Subject: pick-and-place head for our carriages

Hello,

We supply XY carriages to builders of chip handlers, and need a vacuum pick-and-place head with one nozzle to go on them, 300 a year. Nozzle down, it picks up a chip of up to 20 g, lifts it, turns it and sets it down. We need 10 mm of stroke at 200 mm/s, and endless turning either way at 600 rpm, with the angle repeating within 0.5 degrees. The chip may feel 3 N at most; our height setting is good to ±0.5 mm. Expect 5 million strokes a year, indoors.

The head stands on our carriage plate, which stops 17 mm from the nozzle's axis. Measured from that axis, sideways and across, M4 screws come up at (51.5, -10.5), (51.5, 1) and (25, -10.5), and 3 mm pins at (51.5, -4.75) and (25, 1). There is room for 190 mm along the axis, 100 sideways and 45 across, nozzle up, without cables. The limit on mass is 500 g. Our nozzles have a 6 h6 shank with a flat 2.5 mm from its centre.

The carriage offers two 4 mm air lines, switched by our valves: one at 1.4 to 1.8 bar, the other with vacuum (0.6 bar below ambient) or a puff. Chip dust must not reach the valves. There is one two-phase stepper driver, 24 V, for 7 W, and 5 V for signals. We need the angle as pulses with an index, and a signal that the nozzle is up.

The chips are sensitive to static, so the nozzle must be earthed through less than 100 ohms. When the stop button cuts the 24 V and vents the pressure line, the nozzle must rise by itself and keep its chip. The head must stand a 50 N sideways knock at the nozzle, a 50 N push by a finger on whatever sits beside the motor, and 4 bar in test.

A small precision machine shop will make it. It has no moulding or casting tools, and one fitter.

Regards

The designer's answer:

**Two movements on one axis**

Holding the chip is easy: 20 g weighs 0.2 N, and a 10 mm cup at 0.6 bar below ambient holds 0.06 × 78.5 = 4.7 N. The difficulty is to bring pressure and vacuum to something that turns without end, strokes 10 mm, touches gently and rises when power fails.

For the stroke I weigh a second motor with a screw against air. The carriage has only one driver, and a screw may stay down when the power goes. Air with a return spring needs one line and rises when that line vents. A double-acting cylinder would need a third line and still wouldn't rise by itself.

The motor could stand beside the spindle. At a pitch of 29 mm it would reach 43 mm from the axis, where the room ends at 44.5. It fits, but takes the signal board's place and adds a belt that pulls on the bearings. There are 190 mm of length, so I put it in line, at 1:1.

I estimate the turning load at 0.027 N m for the seals (0.044 with the air on), 0.004 for bearings and brush, and 0.012 to reach 600 rpm in 60 ms. That is 0.060 at worst, and 0.043 with the air vented, which is the only way that the host turns it. A NEMA 11 motor 45 mm long gives 0.074 N m at that speed and 0.1 at rest. At the 0.5 A a phase that the driver's power allows (below), 0.055 and 0.075 remain. An encoder of 500 lines on its rear shaft gives 2,000 counts a turn, or 0.18 degrees each.

**The sleeve is also the cylinder**

A cylinder beside the spindle would need a yoke, a thrust bearing and its own guide. Instead, the turning sleeve has a 17.5 mm bore in which the piston runs. The spindle is a bought hollow ball spline, 8 mm across, with a preloaded nut. A plain keyed shaft with 0.02 mm of play at 4 mm radius would already lose 0.3 degrees.

The nut is 15 mm across and the return spring, 17 mm outside, closes over it. That sets the bore. The area round the vacuum tube is 236 mm², so 1.4 bar gives 33 N. At full stroke the spring takes 10.5 N and friction perhaps 3.5, which leaves about 19; I rate it at 18. At 1.8 bar it is 28. Going up, the spring has 6 N at its weakest, against 0.7 N of weight and the same friction. When the piston meets its stop, the thrust runs through nut, carrier and ribbed ring back into the sleeve, so the bearings don't feel it.

Three PTFE rings on O-rings, in the housing, part the vacuum gallery from the pressure gallery. The sleeve goes in from the nozzle's side, so its lands grow from 19 to 20 to 21 mm and each touches only its own seal. The cross holes lie in the ramps between lands, where no seal crosses their edges. Vacuum goes on through a thin tube on the axis, a sliding seal in the piston and the hollow spindle.

Two 20 x 25 x 4 bearings, back to back, carry the sleeve. A press fit would add to their 30 N of preload, so the inner rings slide on and are clamped, and the outer rings are bonded. An Oldham coupling with an acetal slider lets motor and sleeve be 0.2 mm out of line. The slider is 0.04 mm tight on its flanks. With each flank held to ±0.01, the worst pair still has no play when new; what creep and wear open is to be tested.

**A soft last two millimetres**

The chip mustn't feel 18 N. The nozzle therefore sits in a bronze seat that gives 2 mm against a spring of about 0.47 N/mm: 1.4 N at rest, 2.4 N pushed right in. The carriage is set so that the nozzle meets the chip 1 mm before the piston's stop. With ±0.5 mm of height error, the seat stays within its travel. A pin in a V-ended slot sets its angle.

**Making 300 a year**

With no moulds or castings, the housing is milled from 6061 with manifold and lug in one block. That also saves joints in the air passages. Its stepped bores open toward the nozzle, so bearing seat, seal grooves and dowel holes come from one set-up. Sleeve, carrier and holder are turned from 303 stainless. The sleeve's lands are ground; bare 303 is soft under a filled seal, so their wear is to be tested. Piston and nozzle seat are phosphor bronze; the seat's stem slides well on the steel spindle. The bracket is 2 mm steel, laser-cut and bent; acetal shims and the rubber rear bumper are cut from sheet.

**Lines, signals and earth**

Each air line has a bought 5 µm filter; the one on the vacuum side keeps dust from the host's valves. A one-way throttle meters the stroke air in and lets it out freely. A 4 x 2.5 tube carries vacuum over the motor to the rib on the housing.

A magnet in the piston works a Hall switch, which reports "nozzle up". A small board brings its signal and the encoder's pulses and index together for the host's plug. The encoder's cable makes a loop that bulges past the board and is tied to the carriage. A sprung silver-graphite brush on the spacer between the bearings earths the nozzle.

**Assembly and service**

Seals go into the housing first. The sleeve follows with its vacuum tube, rear bumper and bearings, then the retaining ring, brush and lock nut, before the bond cures. The motor is screwed on with its coupling. Spline, spring and piston enter from the nozzle's side as one group, and a pin and the ribbed ring hold them. Holder, switch, filters, bracket and board come last. Later, with the ring off and the pin out, that group comes out by hand. New rotary seals mean warming the housing to free the bearings, which is the price of bonding them.

**Against the brief**

- Stroke: 10 mm, met. The 200 mm/s needs 236 × 200 = 47 cm³/s of air and is set at the throttle on the way out; the way back vents freely. Both speeds are to be tested.
- Turning: endless, met. 600 rpm has about 0.055 N m against 0.043, with the spindle up and its air vented, but seal friction is an estimate; to be tested.
- Angle within 0.5 degrees: to be tested, and the host must correct from the pulses. Friction of 0.031 N m, from seals, bearings and brush, against the 0.075 that the motor has at rest can leave the rotor 0.5 degrees off. Pressed in, the seat leaves its V and has 0.02 mm of play at 5.4 mm, another 0.2 degrees. The encoder doesn't see that.
- Payload: 4.7 N of hold against 0.2, or 20/70 × 10.5 = 3 N as the return spring throws 70 g upward, met with a 10 mm cup. Vacuum also draws the seat upward with 0.06 × 12.5 = 0.75 N, half of what keeps it in its V, so wide chips need a gentle run-up.
- Force on the chip: 2.4 N of the 3 from the spring at most, met at rest; the touch at speed is to be tested. A puff adds 1.25 N per bar, so its pressure is to be asked.
- Size: 169 x 90 x 39.5 mm of 190 x 100 x 45, met. Mass: about 400 g by estimate, and 450 would still pass under 500; to be weighed.
- Carriage holes and nozzle shank: five holes at the brief's places and a 6 mm socket, met. The ribbed ring's 13.75 mm radius clears the plate at 17.
- Power: at the motor's full 0.67 A, two phases of 7 ohms take 6.3 W standing. At 600 rpm with the air on, the shaft can take another 0.060 × 63 = 3.8 W. That would make 10.1 W during a turn, against the driver's 7. So the host turns the spindle only when it is up and its air vented, at 0.5 A a phase; a sheet packed with each head, not written yet, must give both settings. That makes 2 × 0.5² × 7 + 0.043 × 63 = 6.2 W and costs a quarter of the torque. But windings 60 K warmer take the other 0.8 W, so it isn't shown: 600 rpm within 7 W is to be tested hot, and the run-up slowed if it fails.
- Dust: the filter stands before the valves, met for dust above 5 µm; whether finer dust harms them is to be asked.
- Stop: 6 N against 4.2 lifts the spindle, and vacuum has its own line; met on paper, friction to be tested.
- Nozzle-up signal: provided, but the field is only about 3 mT for a 2 mT ±25% switch. Each switch is slid to its place and bonded.
- Earth below 100 ohms: to be tested on every head.
- 50 N at the nozzle's socket, stroke out: 50 × 52.7 = 2,640 N mm at the spline's first loaded balls, over the 29 mm³ of the core inside the tracks, gives 91 MPa, safe against the 235 of even plain steel; each 10 mm of nozzle adds 17. But the bearings stand only 10.5 mm apart, so the front one takes 50 × 80 / 10.5 = 380 N. That, the spline nut's moment and the seat's thin stem are to be tested.
- 50 N by a finger: on the outer filter, above its shelf, about 215 MPa in the bracket's S355, met there. At that filter's free end it is about 360, over the 355: missed, so the sheet must be 3 mm. On the board's front end, 50 × 23 / 3.2 = 360 MPa is about what FR4 breaks at, so it must be 1.6 mm thick. Both then need longer screws, and are to be tested.
- 4 bar: 3 MPa in the sleeve's wall, as far as the piston's seal travels; the whole air path is to be tested.
- 5 million strokes a year: the return spring peaks at 635 MPa and swings 136 each way, where music wire should bear about 210; the life of seals and bumpers is to be tested.

design.py (build123d, millimetres) builds the pieces and their assembly, and ends with product, the parts list, where each made piece names the folder of its shop programs. Its other words: bodies: what moves as one, the first standing still; joins: how the copies of a body hold; joints: a tree, each at 0 in the pose drawn; holds_by: the pair that keeps a setting, or hand, or load; flexible: thin and springy; stops: copies that meet at the end of a range; springs: their two ends; cables: drawn only; order: each copy with the way it comes from, and how far; show: about six seconds of the product at work; stands: false if it is held, hung or bolted down; mounted: what a wall, door or bench holds; tube: a soft hose that may be pinched shut; part_of: the larger machine; seat: steadied by a rider; in_place: wound, tied or threaded where it sits; yearly: how many are made in a year; spec: the ratings, loads, sizes and flows of such a product; turn: leaves its place by turning; drives: what moves each axis; tools: tool points with their payload; tolerances: datums, sizes and fits that matter, by piece. Part 1 of 3:

FILE: design.py
"""Single-spindle pick-and-place head: a stepper turns the nozzle, air strokes it, vacuum holds the chip.

The spindle lies along x with the nozzle toward -x, and the motor's face is x = 0. A size that ends in _AT
is a distance from that face toward the nozzle. Outlines of round pieces are (diameter, z) or, at the end
of an arc, (diameter, z, radius).
"""
from math import copysign, cos, radians, sin, tan

from build123d import *


STROKE = 10
BREAK = 0.3  # edge break and least lead-in
TAP_DRILL = {2: 1.6, 2.5: 2.05, 3: 2.5, 4: 3.3, 5: 4.2}
PITCH, FINE = {2: 0.4, 2.5: 0.45, 3: 0.5, 4: 0.7, 5: 0.8}, 0.5  # coarse threads, and the pitch of all fine ones
CORD, GROOVE_W, GLAND = 1, 1.2, 0.85  # O-rings that lie still are squeezed 15%
SEAL_H, TUBE_SEAL_H, SEAL_GLAND, GLIDE_W = 1.6, 1.3, 0.88, 1.1  # moving seals: a glide ring on an O-ring that is squeezed 12%

# Motor: NEMA 11 face, with four M2.5 on a 23 square, a 22 x 2 pilot and a 5 shaft with a flat
MOTOR_W, MOTOR_L, BELL_L = 28.2, 45, 7.5
MOTOR_HOLES, PILOT_D, PILOT_L = 23, 22, 2
SHAFT_D, SHAFT_L, SHAFT_FLAT, TAIL_L = 5, 5.8, 2, 14
STATOR_BORE, POLES, ROTOR_TEETH = 15.3, 8, 50
MOTOR_BEARING_D, MOTOR_BEARING_W, MOTOR_BEARING_Z = 13, 4, (1, 39.5)  # 695
MOTOR_SOCKET, MOTOR_WAYS, LEAD_PITCH = (10.5, 3.5, 4.5, 3), (1, 3, 4, 6), 1.5  # JST ZH, six ways: length, width, height, depth
HEADER_X, HEADER_Y, HEADER_Z, PLUG_OUT = 41, -(MOTOR_W + MOTOR_SOCKET[1]) / 2, 4.5, 2
PLUG_GRIP = 0.04  # a plug's friction lock in its shroud

# Encoder: the standard 41 x 30 kit, screwed on at a 19 circle
MOUNT_D, MOUNT_T, MOUNT_BORE, MOUNT_HOLES, MOUNT_HOLE_D = 27, 2.5, 8, 19, 2.2
ENCODER_W, ENCODER_END, ENCODER_H, ENCODER_BASE = 30, -26.5, 16.5, 2
ENCODER_SCREWS = [(-10.5, -22.5), (10.5, -22.5)]
ENCODER_X = MOTOR_L + MOUNT_T
ENCODER_PINS, ENCODER_PLUG_END = 9, -33

# Oldham coupling: the hub's wings and the sleeve's dogs slide crosswise in an acetal ring, whose notches are tight on them
HUB_AT, HUB_D, HUB_CORE, HUB_BORE, WING_W, SLIDER_T = PILOT_L + 0.3, 12.8, 7.4, SHAFT_D - 0.02, 3.6, 3
SLIDER_AT, SLIDER_D, SLIDER_BORE, SLIDER_GRIP = SHAFT_L - SLIDER_T, 16.4, 8.6, 0.04
FLANK_BAND = 0.01  # each way, on the flanks of wings, dogs and notches
HUB_L, HUB_SCREW_AT = SHAFT_L - HUB_AT, SLIDER_AT + SLIDER_T / 2
COUPLING_D, COUPLING_FLOOR, DOG_W, DOG_TIP = SLIDER_D + 0.4, SHAFT_L + 0.2, 3, 5.9
ROOT_R, SLOT_R, SLOT_PLAY = 0.8, 0.6, 0.55  # corners at the root of wing and dog and in the ring's notches, and the room beyond each tip

# Spindle bearings: a pair back to back, preloaded over two spacers of one length
BEARING_BORE, BEARING_D, BEARING_W, BEARINGS_AT = 20, 25, 4, (14, 24.5)  # ET2520
BEARING_SEAT_D, BEARING_SEAT_BAND = BEARING_BORE - 0.01, (0, 0.006)  # the inner rings slide on and are clamped: a press would add to the preload
BEARING_SEAT_BORE = BEARING_D + 0.02  # the outer rings are bonded in with medium retaining compound, and come out with the housing warmed
BEARING_SPACER_AT = BEARINGS_AT[0] + BEARING_W
BEARING_SPACER_L, INNER_SPACER, OUTER_SPACER = BEARINGS_AT[1] - BEARING_SPACER_AT, (21.6, BEARING_BORE + 0.05), (BEARING_D - 0.05, 23.4)
NOSE_THREAD, LOCK_AT, LOCK_D, LOCK_L, LOCK_SLOT = 20, BEARINGS_AT[1] + BEARING_W, 22.2, 2.7, (2, 0.6)
LOCK_OUT = [(INNER_SPACER[0], 0), (LOCK_D, BREAK), (LOCK_D, LOCK_L)]

# Drive sleeve: rotary union and air cylinder in one. Its z is the distance from the motor's face
SLEEVE_AT, NOSE_AT, LANDS, SEALS_AT = 3, 44, (19, 20, 21), (5.1, 8.8, 12.3)
VACUUM_AT, VACUUM_HOLE_D, AIR_AT, AIR_HOLE_D, RAMP = 7.1, 1.2, 10.5, 1, 1.5  # each cross hole lies in the 18 degree ramp up to a land
FLOOR_AT, CYLINDER_D, CYLINDER_END, NOSE_BORE = 10.3, 17.5, 29.5, 17.8
THREAD_RELIEF_D, THREAD_RELIEF = NOSE_THREAD - 0.7, (LOCK_AT - 0.7, LOCK_AT + 0.2)
VENT_AT, VENT_D, VENT_TURNS = 31.7, 1.5, (90, 270)  # the spring's room breathes under the ribbed ring
SLEEVE_OUT = [(LANDS[0] - 0.8, SLEEVE_AT), (LANDS[0], SLEEVE_AT + 1.2), (LANDS[0], VACUUM_AT - RAMP / 2), (LANDS[1], VACUUM_AT + RAMP / 2), (LANDS[1], AIR_AT - RAMP / 2),
              (LANDS[2], AIR_AT + RAMP / 2), (LANDS[2], BEARINGS_AT[0]), (BEARING_SEAT_D, BEARINGS_AT[0]), (BEARING_SEAT_D, THREAD_RELIEF[0]),
              *[(THREAD_RELIEF_D, at) for at in THREAD_RELIEF], (NOSE_THREAD, THREAD_RELIEF[1]), (NOSE_THREAD, NOSE_AT - BREAK), (NOSE_THREAD - 2 * BREAK, NOSE_AT)]
CYLINDER_IN = [(CYLINDER_D, FLOOR_AT), (CYLINDER_D, CYLINDER_END), (NOSE_BORE, CYLINDER_END + 0.6), (NOSE_BORE, NOSE_AT - BREAK), (NOSE_BORE + BREAK, NOSE_AT)]

# Vacuum tube: its foot is pressed into the cylinder's floor, and its flange sets it square
TUBE_D, TUBE_BORE, TUBE_L, TUBE_SEAT_D, TUBE_SEAT_AT, FOOT_L, TUBE_FLANGE_D, TUBE_FLANGE_T = 2.5, 1.6, 17, 4, 6.9, 2, 5.8, 0.5
TUBE_AT, FOOT_D, TUBE_RECESS_D = FLOOR_AT - TUBE_FLANGE_T - FOOT_L, TUBE_SEAT_D + 0.02, TUBE_FLANGE_D + 0.2
TUBE_OUT = [(FOOT_D - 0.4, 0), (FOOT_D, 0.2), (FOOT_D, FOOT_L), (TUBE_FLANGE_D, FOOT_L), (TUBE_FLANGE_D, FOOT_L + TUBE_FLANGE_T), (TUBE_D, FOOT_L + TUBE_FLANGE_T),
            (TUBE_D, TUBE_L - 0.7), (TUBE_D - 0.4, TUBE_L)]

# Piston and bumpers. The spline guides the piston on a pilot, and only its seal touches the cylinder
BUMPER_T, BITES, BITE_D, BITE_CIRCLE = 0.5, 4, 7, 15
PISTON_AT, PISTON_D, HEAD_L, PISTON_GROOVE_Z, PISTON_ROOT = FLOOR_AT + BUMPER_T, CYLINDER_D - 0.2, 2.2, 0.4, CYLINDER_D - 2 * SEAL_H
MAGNET_D, MAGNET_BORE, MAGNET_T, POCKET_D, PISTON_BORE = 12, 3, 1, TUBE_D + 2 * TUBE_SEAL_H, TUBE_D + 0.3
SPANNER_D, SPANNER_L, SPANNER_CIRCLE = 1.5, 0.6, 9  # two holes under the magnet take a pin spanner
BOSS_D, BOSS_Z, STUB_D, STUB_PILOT_D, STUB_PILOT_L, STUB_RELIEF, STUB_L = 6.6, HEAD_L + 0.8, 5, 5.2, 1.5, (4.3, 0.8), 5.8
STUB_THREAD_Z, PISTON_L = BOSS_Z + STUB_PILOT_L + STUB_RELIEF[1], BOSS_Z + STUB_L
PISTON_LIP = PISTON_D - 0.5  # the glide ring springs over it; pressure holds the ring on the full flank ahead
PISTON_OUT = [(PISTON_LIP, 0), (PISTON_LIP, HEAD_L / 2), (PISTON_D, HEAD_L / 2), (PISTON_D, HEAD_L), (BOSS_D, HEAD_L), (BOSS_D, BOSS_Z), (STUB_PILOT_D - 0.01, BOSS_Z), (STUB_PILOT_D - 0.01, BOSS_Z + STUB_PILOT_L),
              (STUB_RELIEF[0], BOSS_Z + STUB_PILOT_L), (STUB_RELIEF[0], STUB_THREAD_Z), (STUB_D, STUB_THREAD_Z), (STUB_D, PISTON_L - BREAK), (STUB_D - 2 * BREAK, PISTON_L)]
PISTON_IN = [(MAGNET_D + 0.4, 0), (MAGNET_D + 0.1, 0.15), (MAGNET_D + 0.1, MAGNET_T), (POCKET_D, MAGNET_T), (POCKET_D, MAGNET_T + GROOVE_W)]
REAR_BUMPER, FRONT_BUMPER = (16, TUBE_D - 0.2), (15, BOSS_D - 0.2)

# Ball spline: a hollow 8 shaft with four ground gothic-arch tracks, and the standard 15 x 25 nut with a 2.5 x 1.5 x 8.5 keyway
SPLINE_D, TRACKS, TRACK_R, BALL_R, BALL_CIRCLE = 8, 4, 1.3, 1.19, 9.2
SPINDLE_AT, SPINDLE_BORE, STUB_TAP, STUB_DRILL = PISTON_AT + BOSS_Z, 3, 6.8, 7.6
NUT_AT, NUT_D, NUT_L, NUT_CAP_L, KEYWAY = PISTON_AT + HEAD_L + BUMPER_T + STROKE, 15, 25, 5.2, (8.5, 2.5, 1.5)

# Nut carrier and return spring. One pin keys sleeve, carrier and nut, and holds the carrier in until the ribbed ring clamps its flange
CARRIER_AT, CARRIER_D, CARRIER_BORE, FLANGE_D, FLANGE_T = 32, NOSE_BORE - 0.01, NUT_D + 0.02, 19.3, 1.5
CARRIER_SEAT_L = NOSE_AT - CARRIER_AT
CARRIER_L = CARRIER_SEAT_L + FLANGE_T
CARRIER_OUT = [(CARRIER_D - 2 * BREAK, 0), (CARRIER_D, BREAK), (CARRIER_D, CARRIER_SEAT_L), (FLANGE_D, CARRIER_SEAT_L), (FLANGE_D, CARRIER_L - BREAK), (FLANGE_D - 2 * BREAK, CARRIER_L)]
CARRIER_IN = [(CARRIER_BORE + BREAK, 0), (CARRIER_BORE, BREAK), (CARRIER_BORE, CARRIER_L)]
KEY_D, KEY_L, KEY_SLOT, KEY_TURN = KEYWAY[1], 3.6, (3, 2.55), 180  # the sleeve's slot lets the carrier seat on its flange
KEY_AT = NUT_AT + (NUT_L + KEYWAY[0] - KEY_D) / 2
KEY_OUT = [(KEY_D - 0.3, 0), (KEY_D - 0.01, 0.15), (KEY_D - 0.01, KEY_L)]
SPRING_D, SPRING_WIRE, SPRING_COILS, SPRING_FREE, SPRING_AT = 17, 0.9, 3.5, 32, PISTON_AT + HEAD_L
SPRING_L, SPRING_BAND = CARRIER_AT - SPRING_AT, (-0.15, 0.05)  # within this band on its diameter it clears the nut, and the cylinder as it swells

# Nozzle holder
HOLDER_AT, HOLDER_L, HOLDER_D, NECK_D, NECK_L = 73.5, 12.5, 19, 15, 4
SPIGOT_L, SPIGOT_FLAT, FLAT_W, HOLDER_SCREW_Z, WEB_HOLE_D, ROOM_Z, ROOM_D = 4.3, 3.3, 3, 2.3, 4.4, 5, 12.2
SPINDLE_L = HOLDER_AT + SPIGOT_L - SPINDLE_AT
HOLDER_OUT = [(NECK_D - 1, 0), (NECK_D, 0.5), (NECK_D, NECK_L), (HOLDER_D, NECK_L + 2), (HOLDER_D, HOLDER_L - 0.5), (HOLDER_D - 1, HOLDER_L)]
HOLDER_REAR_IN = [(SPLINE_D + 2 * BREAK, 0), (SPLINE_D + 0.01, BREAK), (SPLINE_D + 0.01, SPIGOT_L)]
HOLDER_FRONT_IN = [(ROOM_D, ROOM_Z), (ROOM_D, HOLDER_L - BREAK), (ROOM_D + 2 * BREAK, HOLDER_L)]

CUSHION, STEM_BORE, STEM_D, STEM_L, STEM_HOLE_D, SEAT_D = 2, 4, 3.99, 22, 2, ROOM_D - 0.2
STEM_RELIEF_D, STEM_RELIEF_L = 4.1, 6  # the spindle's bore stands clear of the stem where the holder's set screw presses on it
SEAT_AT, SEAT_L = HOLDER_AT + ROOM_Z + CUSHION - STEM_L, STEM_L + HOLDER_L - ROOM_Z - CUSHION
SOCKET_D, SOCKET_Z = 6, STEM_L + 0.7  # takes a nozzle's 6 h6 shank, which a set screw on its flat clocks and locks
SOCKET_GROOVE_Z, NOZZLE_SCREW_Z, NOZZLE_SCREW_L, NOZZLE_FLAT, NOZZLE_SCREW_TURN, ACCESS_D = SOCKET_Z + 0.5, SEAT_L - 1.5, 2.5, 2.5, 180, 1.2
GUIDE_D, GUIDE_L, GUIDE_Z, GUIDE_TIP, GUIDE_TURN, GUIDE_SLOT_W, GUIDE_SLOT_FLOOR, GUIDE_SLOT_R = 2, 4, STEM_L + 2, 4.8, 90, 2.02, 4.6, 0.8
GUIDE_HOLE_D = GUIDE_D - 0.01
SEAT_OUT = [(STEM_D - 0.4, 0), (STEM_D, BREAK), (STEM_D, STEM_L), (SEAT_D, STEM_L), (SEAT_D, SEAT_L - BREAK), (SEAT_D - 2 * BREAK, SEAT_L)]
SOCKET_IN = [(SOCKET_D, SOCKET_Z), (SOCKET_D, SEAT_L - BREAK), (SOCKET_D + 2 * BREAK, SEAT_L)]
CUSHION_D, CUSHION_WIRE, CUSHION_COILS, CUSHION_FREE, CUSHION_L = 3.75, 0.35, 8, 11, 8
CUSHION_AT = SEAT_AT - CUSHION_L

# Ribbed ring
RING_AT, RING_L, RING_D, RING_EDGE = 31, 17.5, 27.5, 2
FLUTES, FLUTE_D, FLUTE_DEPTH, FLUTE_L = 12, 4, 0.7, 13
RING_SEAT_Z, RING_HOLE, RING_MOUTH_D, RING_MOUTH_L, RING_RELIEF_D, RING_RELIEF_W = CARRIER_AT + CARRIER_L - RING_AT, NUT_D + 0.3, LOCK_D + 1, 1, NOSE_THREAD + 0.4, 2
RING_OUT = [(RING_D - 2 * RING_EDGE, 0), (RING_D, RING_EDGE, RING_EDGE), (RING_D, RING_L - RING_EDGE), (RING_D - 2 * RING_EDGE, RING_L, RING_EDGE)]
RING_IN = [(RING_MOUTH_D, 0), (RING_MOUTH_D, RING_MOUTH_L), (NOSE_THREAD, RING_MOUTH_L + (RING_MOUTH_D - NOSE_THREAD) / 2), (NOSE_THREAD, RING_SEAT_Z - RING_RELIEF_W),
           (RING_RELIEF_D, RING_SEAT_Z - RING_RELIEF_W), (RING_RELIEF_D, RING_SEAT_Z), (RING_HOLE, RING_SEAT_Z), (RING_HOLE, RING_L)]

# Housing, with its manifold and mounting lug
HOUSING_L, HOUSING_HALF, UNDERSIDE, CROWN, CROWN_R = 30, 15, -14.5, 16, 45
RIB_W, RIB_TOP, RIB_EDGE, BLEND_R, RIB_Z, NICK_W, NICK_L, NICK_DEPTH = 8.5, 20.5, 1, 3.2, 17.5, 1.5, 1.5, 0.6
MANIFOLD_Y, MANIFOLD_TOP, LUG_Y, LUG_T = 47.5, 5, 55.5, 8.5
PAD_AT, PAD_Y, PAD_L, PAD_W, PAD_H, PAD_R, PAD_EDGE = 16.5, 29, 15, 6, 3, 1.5, 1
NOTCH_AT, NOTCH_IN, NOTCH_R, MOTOR_HOLE_D = 17.5, MOTOR_HOLES / 2 - 3.2, 5, 2.9
LUG_HOLES_Y, LUG_HOLES_Z, INNER_HOLES_Y = 51.5, (-10.5, 1), 25  # the front face sits on the host's carriage: three M4 from the nozzle's side
DOWEL_D, DOWEL_L, DOWELS = 3, 6, [(LUG_HOLES_Y, sum(LUG_HOLES_Z) / 2), (INNER_HOLES_Y, LUG_HOLES_Z[1])]  # for the carriage's round and diamond pins
RECESS_D, RECESS_L, RELIEF_D = PILOT_D + 0.1, PILOT_L + 0.2, 23.2
SEAL_BORES, SEAL_ROOTS = [land + 0.3 for land in LANDS], [land + 2 * SEAL_H for land in LANDS]
GALLERIES = [(VACUUM_AT, 22), (AIR_AT, 23)]
BAY_D, BAYS = 20, [(VACUUM_AT, (0, 6.8)), (AIR_AT, (4.5, 0))]  # bays that open the galleries to the rib's passage and to the feed
CLIP_GROOVE_D, CLIP_W, CLIP_AT = BEARING_D + 1, 0.65, LOCK_AT
PASSAGE_D, FEED_AT, FEED_END_Y, LINK_AT, LINK_Z = TAP_DRILL[3], 11, 13.9, 17.5, -2.75
PORT_Z, AIR_Y, VACUUM_Y, VALVE_Y, VALVE_Z = -3.5, 28, 41.5, 20, -2
VALVE_THREAD, VALVE_TAP, VALVE_ROOM_L, VALVE_SEAT_D, VALVE_SEAT_L = 5, 6, 13, 3.8, LINK_AT + 0.7  # the seal's bore is smaller than the thread's core
VALVE_CORE = VALVE_THREAD - FINE
ELBOW_AT, ELBOW_Y, EARTH_SCREW, BRUSH_AT = 7, 42.5, (35, 1.3), 20
BRUSH_D, BRUSH_NOSE_D, BRUSH_NOSE_L, BRUSH_STUD_L, BRUSH_HOLE_D, BRUSH_TURN = 1.5, 2.3, 3.6, 2.4, 2.6, 270
HALL_AT, HALL_BODY, HALL_SLOT, HALL_SLOT_R = 14.2, (6, 4, 3), (10.5, 4.1, 1.2), 1.3  # length, width, height: the switch slides in its slot until it is set
BRACKET_SCREWS = [(-4.5, -8), (-4.5, 8)]
FRONT, REAR, DOWN, UP, NEAR, FAR = (-1, 0, 0), (1, 0, 0), (0, 0, -1), (0, 0, 1), (0, -1, 0), (0, 1, 0)
TAPPED = {  # mouth, the way that it faces, thread, depth of thread, depth of its drill
    "air port": ((0, AIR_Y, PORT_Z), REAR, 5, 5, 7),
    "vacuum port": ((0, VACUUM_Y, PORT_Z), REAR, 5, 5, 8.5),
    "barb": ((0, 0, RIB_Z), REAR, 3, 4.5, HOUSING_L / 2 + 1),
    "earth screw": ((0, *EARTH_SCREW), REAR, 3, 6.3, 7.5),
    "rib screw": ((-HOUSING_L, 0, RIB_Z), FRONT, 3, 5.5, HOUSING_L / 2 + 1),
    **{f"lug screw {n}": ((-HOUSING_L, LUG_HOLES_Y, z), FRONT, 4, LUG_T + 1.5, LUG_T + 2.6) for n, z in enumerate(LUG_HOLES_Z, 1)},
    "inner screw": ((-HOUSING_L, INNER_HOLES_Y, LUG_HOLES_Z[0]), FRONT, 4, LUG_T, LUG_T + 1.5),
    "elbow": ((-ELBOW_AT, ELBOW_Y, MANIFOLD_TOP), UP, 3, 4, MANIFOLD_TOP - PORT_Z),
    "brush": ((-BRUSH_AT, -HOUSING_HALF, 0), NEAR, 3, 3.7, 4.5),
    "link plug": ((-LINK_AT, MANIFOLD_Y, LINK_Z), FAR, 3, 4, MANIFOLD_Y - VALVE_Y),
    "feed plug": ((-FEED_AT, MANIFOLD_Y, 0), FAR, 3, 4, MANIFOLD_Y - FEED_END_Y),
    **{f"bracket screw {n}": ((x, y, UNDERSIDE), DOWN, 2.5, 3.7, 4.4) for n, (x, y) in enumerate(BRACKET_SCREWS, 1)},
}
IN_JIG = ("brush", "link plug", "feed plug")  # from the sides

# Throttle cartridge
VALVE_L, VALVE_NOSE_D, VALVE_STUD_L, VALVE_GROOVE_Z, VALVE_COLLAR, VALVE_HEX = 16, VALVE_SEAT_D - 0.1, 5, -15.3, (6, 1), (5, 4)
ORIFICE_D, ORIFICE_Z, CHAMBER_D, NEEDLE_THREAD, NEEDLE_NECK_D, NEEDLE_KNOB = 1.2, -12, 2.2, 3, 2, (4.4, 4.7, 7.5)
NEEDLE_OPEN, NEEDLE_TURNS, NEEDLE_THREAD_L, NEEDLE_TAPER = 1, 5, 3, 1 / 6
SHUT_Z, OPEN_STOP_Z = ORIFICE_Z + NEEDLE_OPEN * FINE, (NEEDLE_TURNS - NEEDLE_OPEN) * FINE

# Filters and blue tube: push-in ends for 4 mm tube
FILTER_X, FILTER_D, FILTER_HALF, HOSE_D, HOSE_BORE, FITTING_L = 46.5, 11.5, 34.5, 4, 2.5, 8
STUB_TUBE_X, STUB_TUBE_L, TIE_X, TIE_W, TIE_T = 2, 21, 39.5, 3, 0.9
ELBOW_W, ELBOW_H, BARB_L, SMALL_HEX, SMALL_HEX_L = 6, 6, 5, 4.5, 2.5
HOSE_BEND_X = 9.5

# Bracket: a tongue under the motor, a shelf for the filters, and a crest that carries the board
SHEET_T, SHEET_R, TONGUE_END, TONGUE_HALF, SHEET_CORNER = 2, 2, -8.5, 12.5, 1
SHELF_X, SHELF_END, STEP_Y, STEP_ANGLE = (29.5, 44.5), 51, 13, 45
SHELF_TOP = PORT_Z - FILTER_D / 2
ARM_X, CREST_Y, CREST_Z, CREST_R, LEG_END = (25, 38.5), -26, -2.5, 4, -11
TIE_HOLE_D, TIE_HOLES_Y = 4, (AIR_Y - 5.5, (AIR_Y + VACUUM_Y) / 2, VACUUM_Y + 5.5)
BOARD_SCREWS_X, BOARD_SCREWS_Z, BOARD_HOLE_D, BRACKET_HOLE_D = (28, 35.5), -6.5, 2.2, 2.9
SPACER_T, SPACER_H = 3, 8

# Signal board: its x runs along the spindle, its y downward, and its parts face the motor
BOARD_X, BOARD_Z, BOARD_L, BOARD_W, BOARD_T, BOARD_R = 2, -3, 52, 19, 1, 1
BOARD_FACE = CREST_Y - CREST_R - SPACER_T
BOARD_HOLES = [(x - BOARD_X, BOARD_Z - BOARD_SCREWS_Z) for x in BOARD_SCREWS_X]
SENSOR_SOCKET, HOST_SOCKET = (42, -3.3), (46.5, 6.4)

AXIS_Z = 2.5 + SHEET_T - UNDERSIDE
HOST_PLUG_X, HOST_PLUG_Y = 69, -25


def half_section(outside, inside):
    """Half of a round piece's section, on the XZ plane."""
    with BuildSketch(Plane.XZ) as sketch:
        with BuildLine():
            points = [*outside, *reversed(inside)]
            for (d0, z0, *_), (d1, z1, *radius) in zip(points, [*points[1:], points[0]]):
                if radius:
                    RadiusArc((d0 / 2, z0), (d1 / 2, z1), -radius[0])
                else:
                    Line((d0 / 2, z0), (d1 / 2, z1))
        make_face()
    return sketch.sketch


def band(d, z0, z1):
    return [(d, z0), (d, z1)]


def drilling(d, depth, point=140):
    """The room that a drill leaves below z = 0."""
    tip = depth + d / 2 / tan(radians(point / 2))
    return Solid.revolve(Face(Wire.make_polygon([(0, 0, 0), (d / 2, 0, 0), (d / 2, 0, -depth), (0, 0, -tip)])), 360, Axis.Z)


def radial(z, turn, r):
    """A plane that faces outward from a round piece's axis."""
    way = Vector(cos(radians(turn)), sin(radians(turn)), 0)
    return Plane(way * r + (0, 0, z), x_dir=(0, 0, 1), z_dir=way)


BOTTOM = (Align.CENTER, Align.CENTER, Align.MIN)
TOP = (Align.CENTER, Align.CENTER, Align.MAX)


# ---------------------------------------------------------------- made pieces

def housing_section():
    """The housing's outline across the spindle, in y and z."""
    crown = lambda y: (y, CROWN - CROWN_R + (CROWN_R ** 2 - y ** 2) ** 0.5)
    rib = RIB_W / 2
    with BuildSketch() as sketch:
        with BuildLine():
            Polyline(crown(-HOUSING_HALF), (-HOUSING_HALF, UNDERSIDE), (LUG_Y, UNDERSIDE), (LUG_Y, MANIFOLD_TOP), (HOUSING_HALF, MANIFOLD_TOP), crown(HOUSING_HALF))
            RadiusArc(crown(HOUSING_HALF), crown(rib), -CROWN_R)
            Polyline(crown(rib), (rib, RIB_TOP), (-rib, RIB_TOP), crown(-rib))
            RadiusArc(crown(-rib), crown(-HOUSING_HALF), -CROWN_R)
        make_face()
        corners = lambda *spots: [sketch.vertices().sort_by_distance(spot)[0] for spot in spots]
        fillet(corners(crown(rib), crown(-rib), (HOUSING_HALF, MANIFOLD_TOP)), BLEND_R)
        fillet(corners((rib, RIB_TOP), (-rib, RIB_TOP)), RIB_EDGE)
        fillet(corners(crown(HOUSING_HALF), crown(-HOUSING_HALF), (-HOUSING_HALF, UNDERSIDE), (LUG_Y, UNDERSIDE), (LUG_Y, MANIFOLD_TOP)), 0.5)
    return sketch.sketch


def housing_bore():
    """Motor recess, seal grooves, galleries, bearing seat and clip groove, from the motor's face on."""
    groove = lambda at, d, before, after: [(before, at - GROOVE_W / 2), *band(d, at - GROOVE_W / 2, at + GROOVE_W / 2), (after, at + GROOVE_W / 2)]
    outline = [(RECESS_D + 2 * BREAK, 0), *band(RECESS_D, BREAK, RECESS_L), (SEAL_BORES[0], RECESS_L)]
    for n, bore in enumerate(SEAL_BORES):
        outline += groove(SEALS_AT[n], SEAL_ROOTS[n], bore, bore)
        if n < len(GALLERIES):
            outline += groove(*GALLERIES[n], bore, SEAL_BORES[n + 1])
    shoulder = BEARINGS_AT[0]
    return [*outline, (SEAL_BORES[-1], shoulder - BREAK), *band(RELIEF_D, shoulder - BREAK, shoulder), *band(BEARING_SEAT_BORE, shoulder, CLIP_AT),
            *band(CLIP_GROOVE_D, CLIP_AT, CLIP_AT + CLIP_W), *band(BEARING_SEAT_BORE, CLIP_AT + CLIP_W, HOUSING_L - BREAK), (BEARING_SEAT_BORE + 2 * BREAK, HOUSING_L)]


def make_housing():
    front = Plane.YZ.offset(-HOUSING_L)
    with BuildPart() as part:
        extrude(front * housing_section(), HOUSING_L)
        with Locations((LUG_T - HOUSING_L, MANIFOLD_Y, 0)):  # the lug stands out beyond the manifold
            Box(HOUSING_L, LUG_Y, 2 * LUG_Y, align=(Align.MIN, Align.MIN, Align.CENTER), mode=Mode.SUBTRACT)
        with BuildSketch(Plane.XY.offset(MANIFOLD_TOP)):  # raised pad, blended at its top and foot
            with Locations((-PAD_AT, PAD_Y)):
                RectangleRounded(PAD_L, PAD_W, PAD_R)
        extrude(amount=PAD_H)
        fillet(part.edges().filter_by(Plane.XY).filter_by_position(Axis.Y, PAD_Y - PAD_W, PAD_Y + PAD_W).filter_by_position(Axis.X, -PAD_AT - PAD_L / 2, -PAD_AT + PAD_L / 2), PAD_EDGE)
        with BuildSketch(Plane.XY.offset(RIB_TOP)):  # nick in the rib's front edge
            with Locations((-HOUSING_L, 0)):
                SlotOverall(2 * NICK_L, NICK_W)
        extrude(amount=-NICK_DEPTH, mode=Mode.SUBTRACT)
        with BuildSketch(front):  # notches for the heads of the motor's screws
            with GridLocations(2 * NOTCH_IN + 2.5 * NOTCH_R, 2 * NOTCH_IN + 2.5 * NOTCH_R, 2, 2):
                RectangleRounded(2.5 * NOTCH_R, 2.5 * NOTCH_R, NOTCH_R)
        extrude(amount=HOUSING_L - NOTCH_AT, mode=Mode.SUBTRACT)
        with BuildSketch(front):
            with GridLocations(MOTOR_HOLES, MOTOR_HOLES, 2, 2):
                Circle(MOTOR_HOLE_D / 2)
        extrude(amount=HOUSING_L, mode=Mode.SUBTRACT)
        with Locations(*[Plane((-HOUSING_L, *dowel), z_dir=FRONT) for dowel in DOWELS]):
            add(drilling(DOWEL_D, DOWEL_L), mode=Mode.SUBTRACT)
        revolve(Rot(0, -90, 0) * half_section(housing_bore(), band(0, 0, HOUSING_L)), Axis.X, mode=Mode.SUBTRACT)
        with Locations(*[Plane((-at, *centre), z_dir=REAR) for at, centre in BAYS]):
            Cylinder(BAY_D / 2, GROOVE_W, mode=Mode.SUBTRACT)
        for name, (mouth, way, thread, depth, drilled) in TAPPED.items():  # ports, passages and screw holes
            with Locations(Plane(mouth, z_dir=way)):
                Cylinder(thread / 2, depth, align=TOP, mode=Mode.SUBTRACT)
                add(drilling(TAP_DRILL[thread], drilled, 118 if name in IN_JIG else 140), mode=Mode.SUBTRACT)
        with Locations(Plane((0, AIR_Y, PORT_Z), z_dir=REAR)):  # air goes from its port through the link to the throttle's tip
            add(drilling(PASSAGE_D, LINK_AT + 1.5), mode=Mode.SUBTRACT)
        with Locations(Plane((0, VALVE_Y, VALVE_Z), z_dir=REAR)):  # and from the throttle's side through the feed to its gallery
            Cylinder(VALVE_THREAD / 2, VALVE_TAP, align=TOP, mode=Mode.SUBTRACT)
            add(drilling(VALVE_CORE, VALVE_ROOM_L, 60), mode=Mode.SUBTRACT)
            add(drilling(VALVE_SEAT_D, VALVE_SEAT_L), mode=Mode.SUBTRACT)
        with BuildSketch(Plane.XY.offset(UNDERSIDE)):  # slot for the Hall switch
            with Locations((-HALL_AT, 0)):
                RectangleRounded(*HALL_SLOT[:2], HALL_SLOT_R)
        extrude(amount=HALL_SLOT[2], mode=Mode.SUBTRACT)
    return part.part


def hub_section():
    with BuildSketch() as sketch:
        Circle(HUB_D / 2)
        Rectangle(HUB_D + 1, WING_W, mode=Mode.INTERSECT)
        Circle(HUB_CORE / 2)
        fillet([v for v in sketch.vertices() if abs(v.Y) > 1 and abs(v.X) < HUB_CORE / 2], ROOT_R)
    return sketch.sketch


def make_coupling_hub():
    """Pressed on flush with the shaft's end, with a set screw on the flat. Its flange keeps the slider off the motor."""
    with BuildPart() as part:
        Cylinder(HUB_D / 2, HUB_L - SLIDER_T, align=BOTTOM)
        extrude(hub_section(), HUB_L)
        Cylinder(HUB_BORE / 2, HUB_L, align=BOTTOM, mode=Mode.SUBTRACT)
        chamfer(part.faces().sort_by(Axis.Z)[0].inner_wires()[0].edges(), BREAK)
        with Locations(radial(HUB_SCREW_AT - HUB_AT, 180, 0)):  # M2
            Cylinder(2 / 2, HUB_D, align=BOTTOM, mode=Mode.SUBTRACT)
    return part.part


def slider_section():
    with BuildSketch() as sketch:
        Circle(SLIDER_D / 2)
        with PolarLocations(DOG_TIP - SLOT_PLAY, 2, 90):
            RectangleRounded(SLIDER_D / 2, DOG_W - SLIDER_GRIP, SLOT_R, align=(Align.MIN, Align.CENTER), mode=Mode.SUBTRACT)
        fillet([v for v in sketch.vertices() if abs(v.Y) > DOG_TIP + 1], ROOT_R)
        Circle(SLIDER_BORE / 2, mode=Mode.SUBTRACT)
        RectangleRounded(HUB_D + 2 * SLOT_PLAY, WING_W - SLIDER_GRIP, SLOT_R, mode=Mode.SUBTRACT)
    return sketch.sketch


def make_coupling_slider():
    """It floats 0.2 each way, so that the motor's shaft carries torque only."""
    with BuildPart() as part:
        extrude(slider_section(), SLIDER_T)
        chamfer(part.faces().sort_by(Axis.Z)[-1].outer_wire().edges(), BREAK)
    return part.part


def coupling_pocket():
    with BuildSketch() as sketch:
        Circle(COUPLING_D / 2)
        with PolarLocations(DOG_TIP, 2, 90):
            Rectangle(COUPLING_D / 2, DOG_W, align=(Align.MIN, Align.CENTER), mode=Mode.SUBTRACT)
        fillet([v for v in sketch.vertices() if abs(v.Y) > DOG_TIP + 1], ROOT_R)
    return sketch.sketch


def make_drive_sleeve():
    """Each land is larger than the one behind it, so that it passes no seal but its own."""
    with BuildPart() as part:
        revolve(half_section(SLEEVE_OUT, [*band(0, SLEEVE_AT, FLOOR_AT), *CYLINDER_IN]), Axis.Z)
        extrude(coupling_pocket(), COUPLING_FLOOR, mode=Mode.SUBTRACT)
        with Locations((0, 0, FLOOR_AT)):  # seat of the vacuum tube
            Cylinder(TUBE_RECESS_D / 2, TUBE_FLANGE_T, align=TOP, mode=Mode.SUBTRACT)
            Cylinder(TUBE_SEAT_D / 2, FLOOR_AT - TUBE_SEAT_AT, align=TOP, mode=Mode.SUBTRACT)
        with Locations(radial(VACUUM_AT, 0, LANDS[1] / 2)):
            add(drilling(VACUUM_HOLE_D, (LANDS[1] - TUBE_SEAT_D) / 2 + BREAK, 118), mode=Mode.SUBTRACT)
        with Locations(*[radial(AIR_AT, turn, LANDS[2] / 2) for turn in (0, 180)]):
            add(drilling(AIR_HOLE_D, (LANDS[2] - REAR_BUMPER[0]) / 2, 118), mode=Mode.SUBTRACT)
        with Locations(*[radial(VENT_AT, turn, 0) for turn in VENT_TURNS]):
            Cylinder(VENT_D / 2, NOSE_THREAD, align=BOTTOM, mode=Mode.SUBTRACT)
        with BuildSketch(radial(KEY_AT, KEY_TURN, 0)):
            SlotOverall(*KEY_SLOT)
        extrude(amount=NOSE_THREAD, mode=Mode.SUBTRACT)
    return part.part


def make_inner_spacer():
    """The earth brush runs on it."""
    return make_ring(*INNER_SPACER, BEARING_SPACER_L)


def make_outer_spacer():
    with BuildPart() as part:
        add(make_ring(*OUTER_SPACER, BEARING_SPACER_L))
        with Locations(radial(BRUSH_AT - BEARING_SPACER_AT, BRUSH_TURN, 0)):
            Cylinder(BRUSH_HOLE_D / 2, BEARING_D, align=BOTTOM, mode=Mode.SUBTRACT)
    return part.part


def make_lock_nut():
    """Tightened with a tubular key in its slots, against a key on the sleeve's dogs."""
    with BuildPart() as part:
        revolve(half_section(LOCK_OUT, band(NOSE_THREAD, 0, LOCK_L)), Axis.Z)
        with Locations((0, 0, LOCK_L)):
            with PolarLocations(0, 2, angular_range=180):
                Box(LOCK_D + 1, *LOCK_SLOT, align=TOP, mode=Mode.SUBTRACT)
    return part.part


def make_piston():
    with BuildPart() as part:
        revolve(half_section(PISTON_OUT, [*PISTON_IN, *band(PISTON_BORE, MAGNET_T + GROOVE_W, PISTON_L)]), Axis.Z)
        groove = PISTON_GROOVE_Z, PISTON_GROOVE_Z + GROOVE_W
        revolve(half_section(band(CYLINDER_D, *groove), band(PISTON_ROOT, *groove)), Axis.Z, mode=Mode.SUBTRACT)
        with PolarLocations(SPANNER_CIRCLE / 2, 2):
            Cylinder(SPANNER_D / 2, MAGNET_T + SPANNER_L, align=BOTTOM, mode=Mode.SUBTRACT)
    return part.part


def make_nut_carrier():
    """The spline's nut is bonded into it, and cures in a jig that holds the spindle's nose true to the carrier's seat within 0.015. The return spring sits on its end."""
    with BuildPart() as part:
        revolve(half_section(CARRIER_OUT, CARRIER_IN), Axis.Z)
        with Locations(radial(KEY_AT - CARRIER_AT, KEY_TURN, 0)):
            Cylinder(KEY_D / 2, FLANGE_D, align=BOTTOM, mode=Mode.SUBTRACT)
    return part.part


def make_key_pin():
    """The ribbed ring shuts it in."""
    return make_turned(KEY_OUT, band(0, 0, KEY_L))


def make_ribbed_ring():
    """Tightened by hand, against the spindle. With it off and the key pin out, spline, spring and piston come out at the front as one."""
    with BuildPart() as part:
        revolve(half_section(RING_OUT, RING_IN), Axis.Z)
        with BuildSketch(Plane.XY.offset(RING_L)):
            with PolarLocations((RING_D + FLUTE_D) / 2 - FLUTE_DEPTH, FLUTES, 180 / FLUTES):
                Circle(FLUTE_D / 2)
        extrude(amount=-FLUTE_L, mode=Mode.SUBTRACT)
    return part.part


def make_nozzle_holder():
    with BuildPart() as part:
        revolve(half_section(HOLDER_OUT, [*HOLDER_REAR_IN, *band(WEB_HOLE_D, SPIGOT_L, ROOM_Z), *HOLDER_FRONT_IN]), Axis.Z)
        with Locations(radial(HOLDER_SCREW_Z, 180, 0)):  # M3
            Cylinder(3 / 2, HOLDER_D, align=BOTTOM, mode=Mode.SUBTRACT)
        with Locations(radial(SEAT_AT + GUIDE_Z - HOLDER_AT, GUIDE_TURN, 0)):  # the guide pin's press fit
            Cylinder(GUIDE_HOLE_D / 2, HOLDER_D, align=BOTTOM, mode=Mode.SUBTRACT)
        with Locations(radial(SEAT_AT + NOZZLE_SCREW_Z - HOLDER_AT, NOZZLE_SCREW_TURN, 0)):  # way for the key of the nozzle's screw
            Cylinder(ACCESS_D / 2, HOLDER_D, align=BOTTOM, mode=Mode.SUBTRACT)
    return part.part


def guide_slot():
    """About the guide pin at rest, with x toward the nozzle: the spring seats the pin in a V, which leaves no play in the angle."""
    tip, half, end = -GUIDE_D / 2 / sin(radians(45)), GUIDE_SLOT_W / 2, SEAT_L - GUIDE_Z + GUIDE_D
    with BuildSketch() as sketch:
        Polygon((tip, 0), (tip + half, -half), (end, -half), (end, half), (tip + half, half), align=None)
        fillet([v for v in sketch.vertices() if v.X < 0], GUIDE_SLOT_R)
    return sketch.sketch


def make_nozzle_seat():
    with BuildPart() as part:
        revolve(half_section(SEAT_OUT, [*band(STEM_HOLE_D, 0, SOCKET_Z), *SOCKET_IN]), Axis.Z)
        groove = SOCKET_GROOVE_Z, SOCKET_GROOVE_Z + GROOVE_W
        revolve(half_section(band(SOCKET_D + 2 * GLAND, *groove), band(0, *groove)), Axis.Z, mode=Mode.SUBTRACT)
        extrude(radial(GUIDE_Z, GUIDE_TURN, GUIDE_SLOT_FLOOR) * guide_slot(), SEAT_D, mode=Mode.SUBTRACT)
        with Locations(radial(NOZZLE_SCREW_Z, NOZZLE_SCREW_TURN, 0)):  # M2
            Cylinder(2 / 2, SEAT_D, align=BOTTOM, mode=Mode.SUBTRACT)
    return part.part


def make_ring(d, bore, length):
    """A plain ring or length of tube."""
    with BuildPart() as part:
        with BuildSketch():
            Circle(d / 2)
            Circle(bore / 2, mode=Mode.SUBTRACT)
        extrude(amount=length)
    return part.part


def make_turned(outside, inside):
    with BuildPart() as part:
        revolve(half_section(outside, inside), Axis.Z)
    return part.part


def make_vacuum_tube():
    return make_turned(TUBE_OUT, band(TUBE_BORE, 0, TUBE_L))


def make_return_spring():
    return make_ring(SPRING_D, SPRING_D - 2 * SPRING_WIRE, SPRING_L)


def make_cushion_spring():
    return make_ring(CUSHION_D, CUSHION_D - 2 * CUSHION_WIRE, CUSHION_L)


def make_rear_bumper():
    """The bites in its rim let air under the piston that rests on it."""
    with BuildPart() as part:
        with BuildSketch():
            Circle(REAR_BUMPER[0] / 2)
            Circle(REAR_BUMPER[1] / 2, mode=Mode.SUBTRACT)
            with PolarLocations(BITE_CIRCLE / 2, BITES):
                Circle(BITE_D / 2, mode=Mode.SUBTRACT)
        extrude(amount=BUMPER_T)
    return part.part


def make_front_bumper():
    return make_ring(*FRONT_BUMPER, BUMPER_T)


def make_encoder_mount():
    with BuildPart() as part:
        with BuildSketch():
            Circle(MOUNT_D / 2)
            Circle(MOUNT_BORE / 2, mode=Mode.SUBTRACT)
            with PolarLocations(MOUNT_HOLES / 2, 2):
                Circle(MOUNT_HOLE_D / 2, mode=Mode.SUBTRACT)
        extrude(amount=MOUNT_T)
    return part.part


def strip_section(start, heading, moves):
    """The section of a bent strip on the YZ plane, from its middle line: lengths, and (angle, radius) for bends."""
    with BuildSketch(Plane.YZ) as sketch:
        with BuildLine():
            at, way, sides = Vector(start), Vector(heading), []
            for side in (1, -1):
                point, tangent = at + way.rotate(Axis.Z, 90) * side * SHEET_T / 2, way
                sides.append(point)
                for move in moves:
                    if isinstance(move, tuple):
                        edge = JernArc(point, tangent, move[1] - side * SHEET_T / 2 * (1 if move[0] > 0 else -1), move[0])
                    else:
                        edge = Line(point, point + tangent * move)
                    point, tangent = edge @ 1, edge % 1
                sides.append(point)
            Line(sides[0], sides[2])
            Line(sides[1], sides[3])
        make_face()
    return sketch.sketch


BEND_R, STEP = SHEET_R + SHEET_T / 2, radians(STEP_ANGLE)
STEP_L = (SHELF_TOP - UNDERSIDE - 2 * BEND_R * (1 - cos(STEP))) / sin(STEP)
SHELF_Y = STEP_Y + 2 * BEND_R * sin(STEP) + STEP_L * cos(STEP)
SHELF_MOVES = [STEP_Y, (STEP_ANGLE, BEND_R), STEP_L, (-STEP_ANGLE, BEND_R), SHELF_END - SHELF_Y]
ARM_MOVES = [-CREST_Y - CREST_R - SHEET_R, (-90, BEND_R), CREST_Z - UNDERSIDE - SHEET_R, (180, CREST_R - SHEET_T / 2), CREST_Z - LEG_END]


def make_bracket():
    middle = (0, UNDERSIDE - SHEET_T / 2)
    with BuildPart() as part:
        with BuildSketch(Plane.XY.offset(UNDERSIDE)) as tongue:
            with Locations((TONGUE_END, 0)):
                Rectangle(SHELF_X[1] - TONGUE_END, 2 * TONGUE_HALF, align=(Align.MIN, Align.CENTER))
            fillet(tongue.vertices().group_by(Axis.X)[0], SHEET_CORNER)
            with Locations(*BRACKET_SCREWS):
                Circle(BRACKET_HOLE_D / 2, mode=Mode.SUBTRACT)
        extrude(amount=-SHEET_T)
        extrude(Pos(SHELF_X[0]) * strip_section(middle, (1, 0), SHELF_MOVES), SHELF_X[1] - SHELF_X[0], dir=REAR)
        extrude(Pos(ARM_X[0]) * strip_section(middle, (-1, 0), ARM_MOVES), ARM_X[1] - ARM_X[0], dir=REAR)
        fillet(part.edges().filter_by(Axis.Z).group_by(Axis.Y)[-1], SHEET_CORNER)
        with Locations(*[(TIE_X, y, SHELF_TOP) for y in TIE_HOLES_Y]):
            Cylinder(TIE_HOLE_D / 2, 3 * SHEET_T, mode=Mode.SUBTRACT)
        with Locations(*[Plane((x, CREST_Y - CREST_R, BOARD_SCREWS_Z), z_dir=NEAR) for x in BOARD_SCREWS_X]):  # M2
            Cylinder(2 / 2, SHEET_T, align=TOP, mode=Mode.SUBTRACT)
    return part.part


def make_board_spacer():
    with BuildPart() as part:
        with BuildSketch():
            RectangleRounded(ARM_X[1] - ARM_X[0], SPACER_H, SHEET_CORNER)
            with GridLocations(BOARD_SCREWS_X[1] - BOARD_SCREWS_X[0], 0, 2, 1):
                Circle(BOARD_HOLE_D / 2, mode=Mode.SUBTRACT)
        extrude(amount=SPACER_T)
    return part.part


def make_signal_board():
    with BuildPart() as part:
        with BuildSketch():
            RectangleRounded(BOARD_L, BOARD_W, BOARD_R, align=(Align.MIN, Align.CENTER))
            with Locations(*BOARD_HOLES):
                Circle(BOARD_HOLE_D / 2, mode=Mode.SUBTRACT)
        extrude(amount=BOARD_T)
    return part.part


# ---------------------------------------------------------------- the motor, bought as one unit; z runs to its rear

def motor_outline(corner):
    with BuildSketch() as sketch:
        Rectangle(MOTOR_W, MOTOR_W)
        chamfer(sketch.vertices(), corner)
    return sketch.sketch


def make_end_bell(front):
    """Its outer face is z = 0, and it opens toward the stator: up at the front, down at the rear."""
    way = 1 if front else -1
    seat = MOTOR_BEARING_Z[0] if front else MOTOR_L - MOTOR_BEARING_Z[1] - MOTOR_BEARING_W - 0.5
    with BuildPart() as part:
        extrude(motor_outline(1.6), way * BELL_L, dir=UP)
        if front:
            Cylinder(PILOT_D / 2, PILOT_L, align=TOP)
        room = [(11, -PILOT_L if front else 0), (11, seat), (MOTOR_BEARING_D, seat), (MOTOR_BEARING_D, 5.5), (15.5, 5.5), (15.5, 4.7), (25, 4.7), (25, BELL_L)]
        room = [(SHAFT_D + 1, room[0][1]), (SHAFT_D + 1, seat - 0.3), (11, seat - 0.3), *room[1:]]
        revolve(half_section([(d, way * z) for d, z in room], band(0, way * room[0][1], way * BELL_L)), Axis.Z, mode=Mode.SUBTRACT)
        with GridLocations(MOTOR_HOLES, MOTOR_HOLES, 2, 2):
            Cylinder(1.25 if front else 1.35, 2 * BELL_L, mode=Mode.SUBTRACT)
        if not front:
            with PolarLocations(MOUNT_HOLES / 2, 2):
                Cylinder(1, 4.3, align=TOP, mode=Mode.SUBTRACT)
    return part.part


STACK_L = MOTOR_L - 2 * BELL_L


def make_stator():
    with BuildPart() as part:
        with BuildSketch():
            add(motor_outline(2.2))
            Circle(12.4, mode=Mode.SUBTRACT)
            Circle(8.5)
            with PolarLocations(0, POLES):
                Rectangle(12.5, 2.6, align=(Align.MIN, Align.CENTER))
            Circle(STATOR_BORE / 2, mode=Mode.SUBTRACT)
            with PolarLocations(8, POLES, 180 / POLES):
                Rectangle(2, 1, mode=Mode.SUBTRACT)
            with Locations(*[Rot(0, 0, n * 360 / POLES + k * 360 / ROTOR_TEETH) * Pos(STATOR_BORE / 2) for n in range(POLES) for k in range(-2, 3)]):
                Rectangle(0.7, 0.5, mode=Mode.SUBTRACT)
            with GridLocations(MOTOR_HOLES, MOTOR_HOLES, 2, 2):
                Circle(1.35, mode=Mode.SUBTRACT)
        extrude(amount=STACK_L)
        with BuildSketch(*[Plane.XY.offset(z) for z in range(2, int(STACK_L), 2)]):  # seams of the laminations
            Rectangle(MOTOR_W + 1, MOTOR_W + 1)
            Rectangle(MOTOR_W - 0.2, MOTOR_W - 0.2, mode=Mode.SUBTRACT)
        extrude(amount=0.1, both=True, mode=Mode.SUBTRACT)
    return part.part


def make_coil():
    with BuildPart() as part:
        with BuildSketch(Plane.YZ.offset(8.9)):
            with Locations((0, STACK_L / 2)):
                RectangleRounded(6.2, STACK_L + 4.4, 2)
                Rectangle(2.6, STACK_L, mode=Mode.SUBTRACT)
        extrude(amount=2.8)
    return part.part


def make_rotor():
    half_l = STACK_L / 2 - 0.75
    with BuildPart() as part:
        with Locations((0, 0, -SHAFT_L)):
            Cylinder(SHAFT_D / 2 - 0.005, SHAFT_L + MOTOR_L + TAIL_L, align=BOTTOM)
        chamfer(part.edges().filter_by(GeomType.CIRCLE), BREAK)
        with Locations((SHAFT_FLAT, 0, -PILOT_L - 0.5)):
            Box(1, SHAFT_D, SHAFT_L, align=(Align.MIN, Align.CENTER, Align.MAX), mode=Mode.SUBTRACT)
        with Locations((0, 0, MOTOR_BEARING_Z[0] + MOTOR_BEARING_W)):  # spacers
            Cylinder(3.3, MOTOR_BEARING_Z[1] - MOTOR_BEARING_Z[0] - MOTOR_BEARING_W, align=BOTTOM)
        with Locations((0, 0, MOTOR_L / 2)):  # magnet
            Cylinder(6.5, 1.5)
        for z, turn in ((BELL_L, 0), (MOTOR_L - BELL_L - half_l, 180 / ROTOR_TEETH)):  # the halves stand half a tooth apart
            with BuildSketch(Plane.XY.offset(z)):
                Circle(STATOR_BORE / 2 - 0.1)
                with PolarLocations(STATOR_BORE / 2, ROTOR_TEETH, turn):
                    Rectangle(1.1, 0.5, mode=Mode.SUBTRACT)
            extrude(amount=half_l)
    return part.part


def make_bearing_outer(bore, d, width):
    """Outer ring with its balls and shields."""
    inner, lip = bore + (d - bore) * 0.3 + 0.1, d - (d - bore) * 0.3
    with BuildPart() as part:
        revolve(half_section([(d - 0.4, 0), *band(d, 0.2, width - 0.2), (d - 0.4, width)],
                             [*band(lip, 0, 0.3), *band(inner, 0.3, width - 0.3), *band(lip, width - 0.3, width)]), Axis.Z)
    return part.part


def make_bearing_inner(bore, d, width):
    with BuildPart() as part:
        revolve(half_section(band(bore + (d - bore) * 0.3, 0, width), [(bore + 0.4, 0), *band(bore, 0.2, width - 0.2), (bore + 0.4, width)]), Axis.Z)
    return part.part

def make_wave_washer(d, bore, height, thickness):
    """As it sits, pressed to that height."""
    crests = [(k * (d + bore) / 4, (height - thickness) * (1 - abs(k))) for k in (-1, 0, 1)]
    low = [(-d / 2 - 1, 0), *crests, (d / 2 + 1, 0)]
    with BuildPart() as part:
        with BuildSketch(Plane.XZ):
            with BuildLine():
                for lift in (0, thickness):
                    for (x0, z0), (x1, z1) in zip(low, low[1:]):
                        Spline((x0, z0 + lift), (x1, z1 + lift), tangents=[(1, 0), (1, 0)])
                for x, _ in (low[0], low[-1]):
                    Line((x, 0), (x, thickness))
            make_face()
        extrude(amount=d, both=True)
        add(make_ring(d, bore, height), mode=Mode.INTERSECT)
    return part.part


def make_socket(length, width, height, depth):
    """A shrouded header with a keyway; its mouth faces +z."""
    with BuildPart() as part:
        Box(length, width, height, align=BOTTOM)
        with Locations((0, 0, height)):
            Box(length - 1, width - 1, depth, align=TOP, mode=Mode.SUBTRACT)
        with Locations((0, width / 2, height)):
            Box(1.2, 1.2, depth, align=TOP, mode=Mode.SUBTRACT)
    return part.part


def make_plug(length, width, depth, out):
    """The crimp housing for make_socket, with its key; z = 0 is the socket's mouth."""
    with BuildPart() as part:
        Box(length - 1 + PLUG_GRIP, width - 1, depth, align=TOP)
        with Locations((0, width / 2 - 0.5, 0)):
            Box(1.1, 0.9, depth, align=TOP)
        Box(length, width, out, align=BOTTOM)
    return part.part


# ---------------------------------------------------------------- the ball spline, bought as one unit with its ends machined

def make_spindle():
    """Each track is two arcs that meet the balls at 45 degrees."""
    shift = (TRACK_R - BALL_R) * sin(radians(45))
    rear = [(STUB_PILOT_D + 0.2, 0), *band(STUB_PILOT_D, 0.1, STUB_PILOT_L + BREAK), *band(STUB_D, STUB_PILOT_L + BREAK, STUB_TAP), *band(STUB_D - FINE, STUB_TAP, STUB_DRILL)]
    spring_z = CUSHION_AT - SPINDLE_AT
    relief_z = SPINDLE_L - STEM_RELIEF_L
    front = [*band(STEM_BORE, spring_z, relief_z), *band(STEM_RELIEF_D, relief_z + BREAK, SPINDLE_L - BREAK), (STEM_BORE + 2 * BREAK, SPINDLE_L)]
    with BuildSketch() as track:
        with Locations((shift, shift)):
            Circle(TRACK_R)
        with Locations((shift, -shift)):
            Circle(TRACK_R, mode=Mode.INTERSECT)
    with BuildPart() as part:
        revolve(half_section([(SPLINE_D - 2 * BREAK, 0), *band(SPLINE_D, BREAK, SPINDLE_L - BREAK), (SPLINE_D - 2 * BREAK, SPINDLE_L)],
                             [*rear, *band(SPINDLE_BORE, STUB_DRILL, spring_z), *front]), Axis.Z)
        with BuildSketch():
            with PolarLocations(BALL_CIRCLE / 2, TRACKS):
                add(track.sketch)
        extrude(amount=SPINDLE_L, mode=Mode.SUBTRACT)
        with Locations(radial(SPINDLE_L - SPIGOT_L + HOLDER_SCREW_Z, 180, SPIGOT_FLAT)):  # flat for the holder's set screw
            Box(FLAT_W, SPLINE_D, 1, align=BOTTOM, mode=Mode.SUBTRACT)
    return part.part


def make_spline_nut():
    """A steel body between two end caps with wipers."""
    with BuildPart() as part:
        revolve(half_section([*band(NUT_D - 0.2, 0, NUT_CAP_L), *band(NUT_D, NUT_CAP_L, NUT_L - NUT_CAP_L), *band(NUT_D - 0.2, NUT_L - NUT_CAP_L, NUT_L)],
                             band(SPLINE_D + 0.02, 0, NUT_L)), Axis.Z)
        with BuildSketch(Plane.XY.offset(NUT_CAP_L)):
            with PolarLocations(BALL_CIRCLE / 2, TRACKS):
                Circle(BALL_R - 0.002)
        extrude(amount=NUT_L - 2 * NUT_CAP_L)
        with BuildSketch(radial(NUT_L / 2, KEY_TURN, NUT_D / 2 - KEYWAY[2])):
            SlotOverall(*KEYWAY[:2])
        extrude(amount=NUT_D, mode=Mode.SUBTRACT)
    return part.part


# ---------------------------------------------------------------- the encoder kit; z = 0 is its base

def encoder_outline(inset=0):
    with BuildSketch() as sketch:
        Circle(ENCODER_W / 2 - inset)
        Rectangle(ENCODER_W - 2 * inset, -ENCODER_END - inset, align=(Align.CENTER, Align.MAX))
        fillet(sketch.vertices().group_by(Axis.Y)[0], 2 - inset)
    return sketch.sketch


POST_H, EAR_T, WHEEL_Z = 6.5, 3, 6


def make_encoder_base():
    with BuildPart() as part:
        extrude(encoder_outline(), ENCODER_BASE)
        with Locations(*ENCODER_SCREWS):
            Cylinder(2.5, POST_H, align=BOTTOM)
            Cylinder(1.25, POST_H, align=BOTTOM, mode=Mode.SUBTRACT)
        Cylinder(MOUNT_BORE / 2, ENCODER_BASE, align=BOTTOM, mode=Mode.SUBTRACT)
        with PolarLocations(MOUNT_HOLES / 2, 2):
            Cylinder(MOUNT_HOLE_D / 2, ENCODER_BASE, align=BOTTOM, mode=Mode.SUBTRACT)
    return part.part


def make_encoder_reader():
    with BuildPart() as part:
        with Locations((0, -16.5, ENCODER_BASE)):
            Box(15.4, 17, 10.5, align=BOTTOM)
        with BuildSketch(Plane.XY.offset(POST_H)):
            with Locations((0, ENCODER_SCREWS[0][1])):
                SlotCenterToCenter(2 * ENCODER_SCREWS[1][0], 5)
            with Locations(*ENCODER_SCREWS):
                Circle(1.35, mode=Mode.SUBTRACT)
        extrude(amount=EAR_T)
        with Locations((0, 0, WHEEL_Z)):  # the gap that the wheel runs in
            Box(ENCODER_W, 27, 1.8, mode=Mode.SUBTRACT)
        with Locations((0, -22.5, ENCODER_PINS)):  # socket: five pins at 2.54
            Box(13, 5, 2.6, mode=Mode.SUBTRACT)
    return part.part


def make_code_wheel():
    with BuildPart() as part:
        revolve(half_section([*band(9, WHEEL_Z - 1, WHEEL_Z - 0.15), *band(25.4, WHEEL_Z - 0.15, WHEEL_Z + 0.15), *band(12, WHEEL_Z + 0.15, WHEEL_Z + 5)],
                             band(SHAFT_D, WHEEL_Z - 1, WHEEL_Z + 5)), Axis.Z)
        with Locations(radial(WHEEL_Z + 3, 90, 0)):
            Cylinder(1, 7, align=BOTTOM, mode=Mode.SUBTRACT)
    return part.part


def make_encoder_cover():
    with BuildPart() as part:
        extrude(Pos(0, 0, ENCODER_BASE) * encoder_outline(), ENCODER_H - ENCODER_BASE)
        fillet(part.edges().group_by(Axis.Z)[-1], 1.5)
        extrude(Pos(0, 0, ENCODER_BASE) * encoder_outline(1.2), ENCODER_H - ENCODER_BASE - 1.2, mode=Mode.SUBTRACT)
        with Locations(*[(x, y, POST_H + EAR_T) for x, y in ENCODER_SCREWS]):
            Cylinder(2.5, ENCODER_H - POST_H - EAR_T, align=BOTTOM)
            Cylinder(1.35, ENCODER_H, align=BOTTOM, mode=Mode.SUBTRACT)
        with Locations((0, ENCODER_END, ENCODER_PINS)):  # window for the plug
            Box(13.6, 4, 3.2, mode=Mode.SUBTRACT)
    return part.part


def make_encoder_plug():
    with BuildPart() as part:
        Box(13 + PLUG_GRIP, -20 - ENCODER_PLUG_END, 2.6, align=(Align.CENTER, Align.MIN, Align.CENTER))
        with Locations((0, 1, 1.3)):
            Box(13, 2, 0.6, align=BOTTOM)
    return part.part
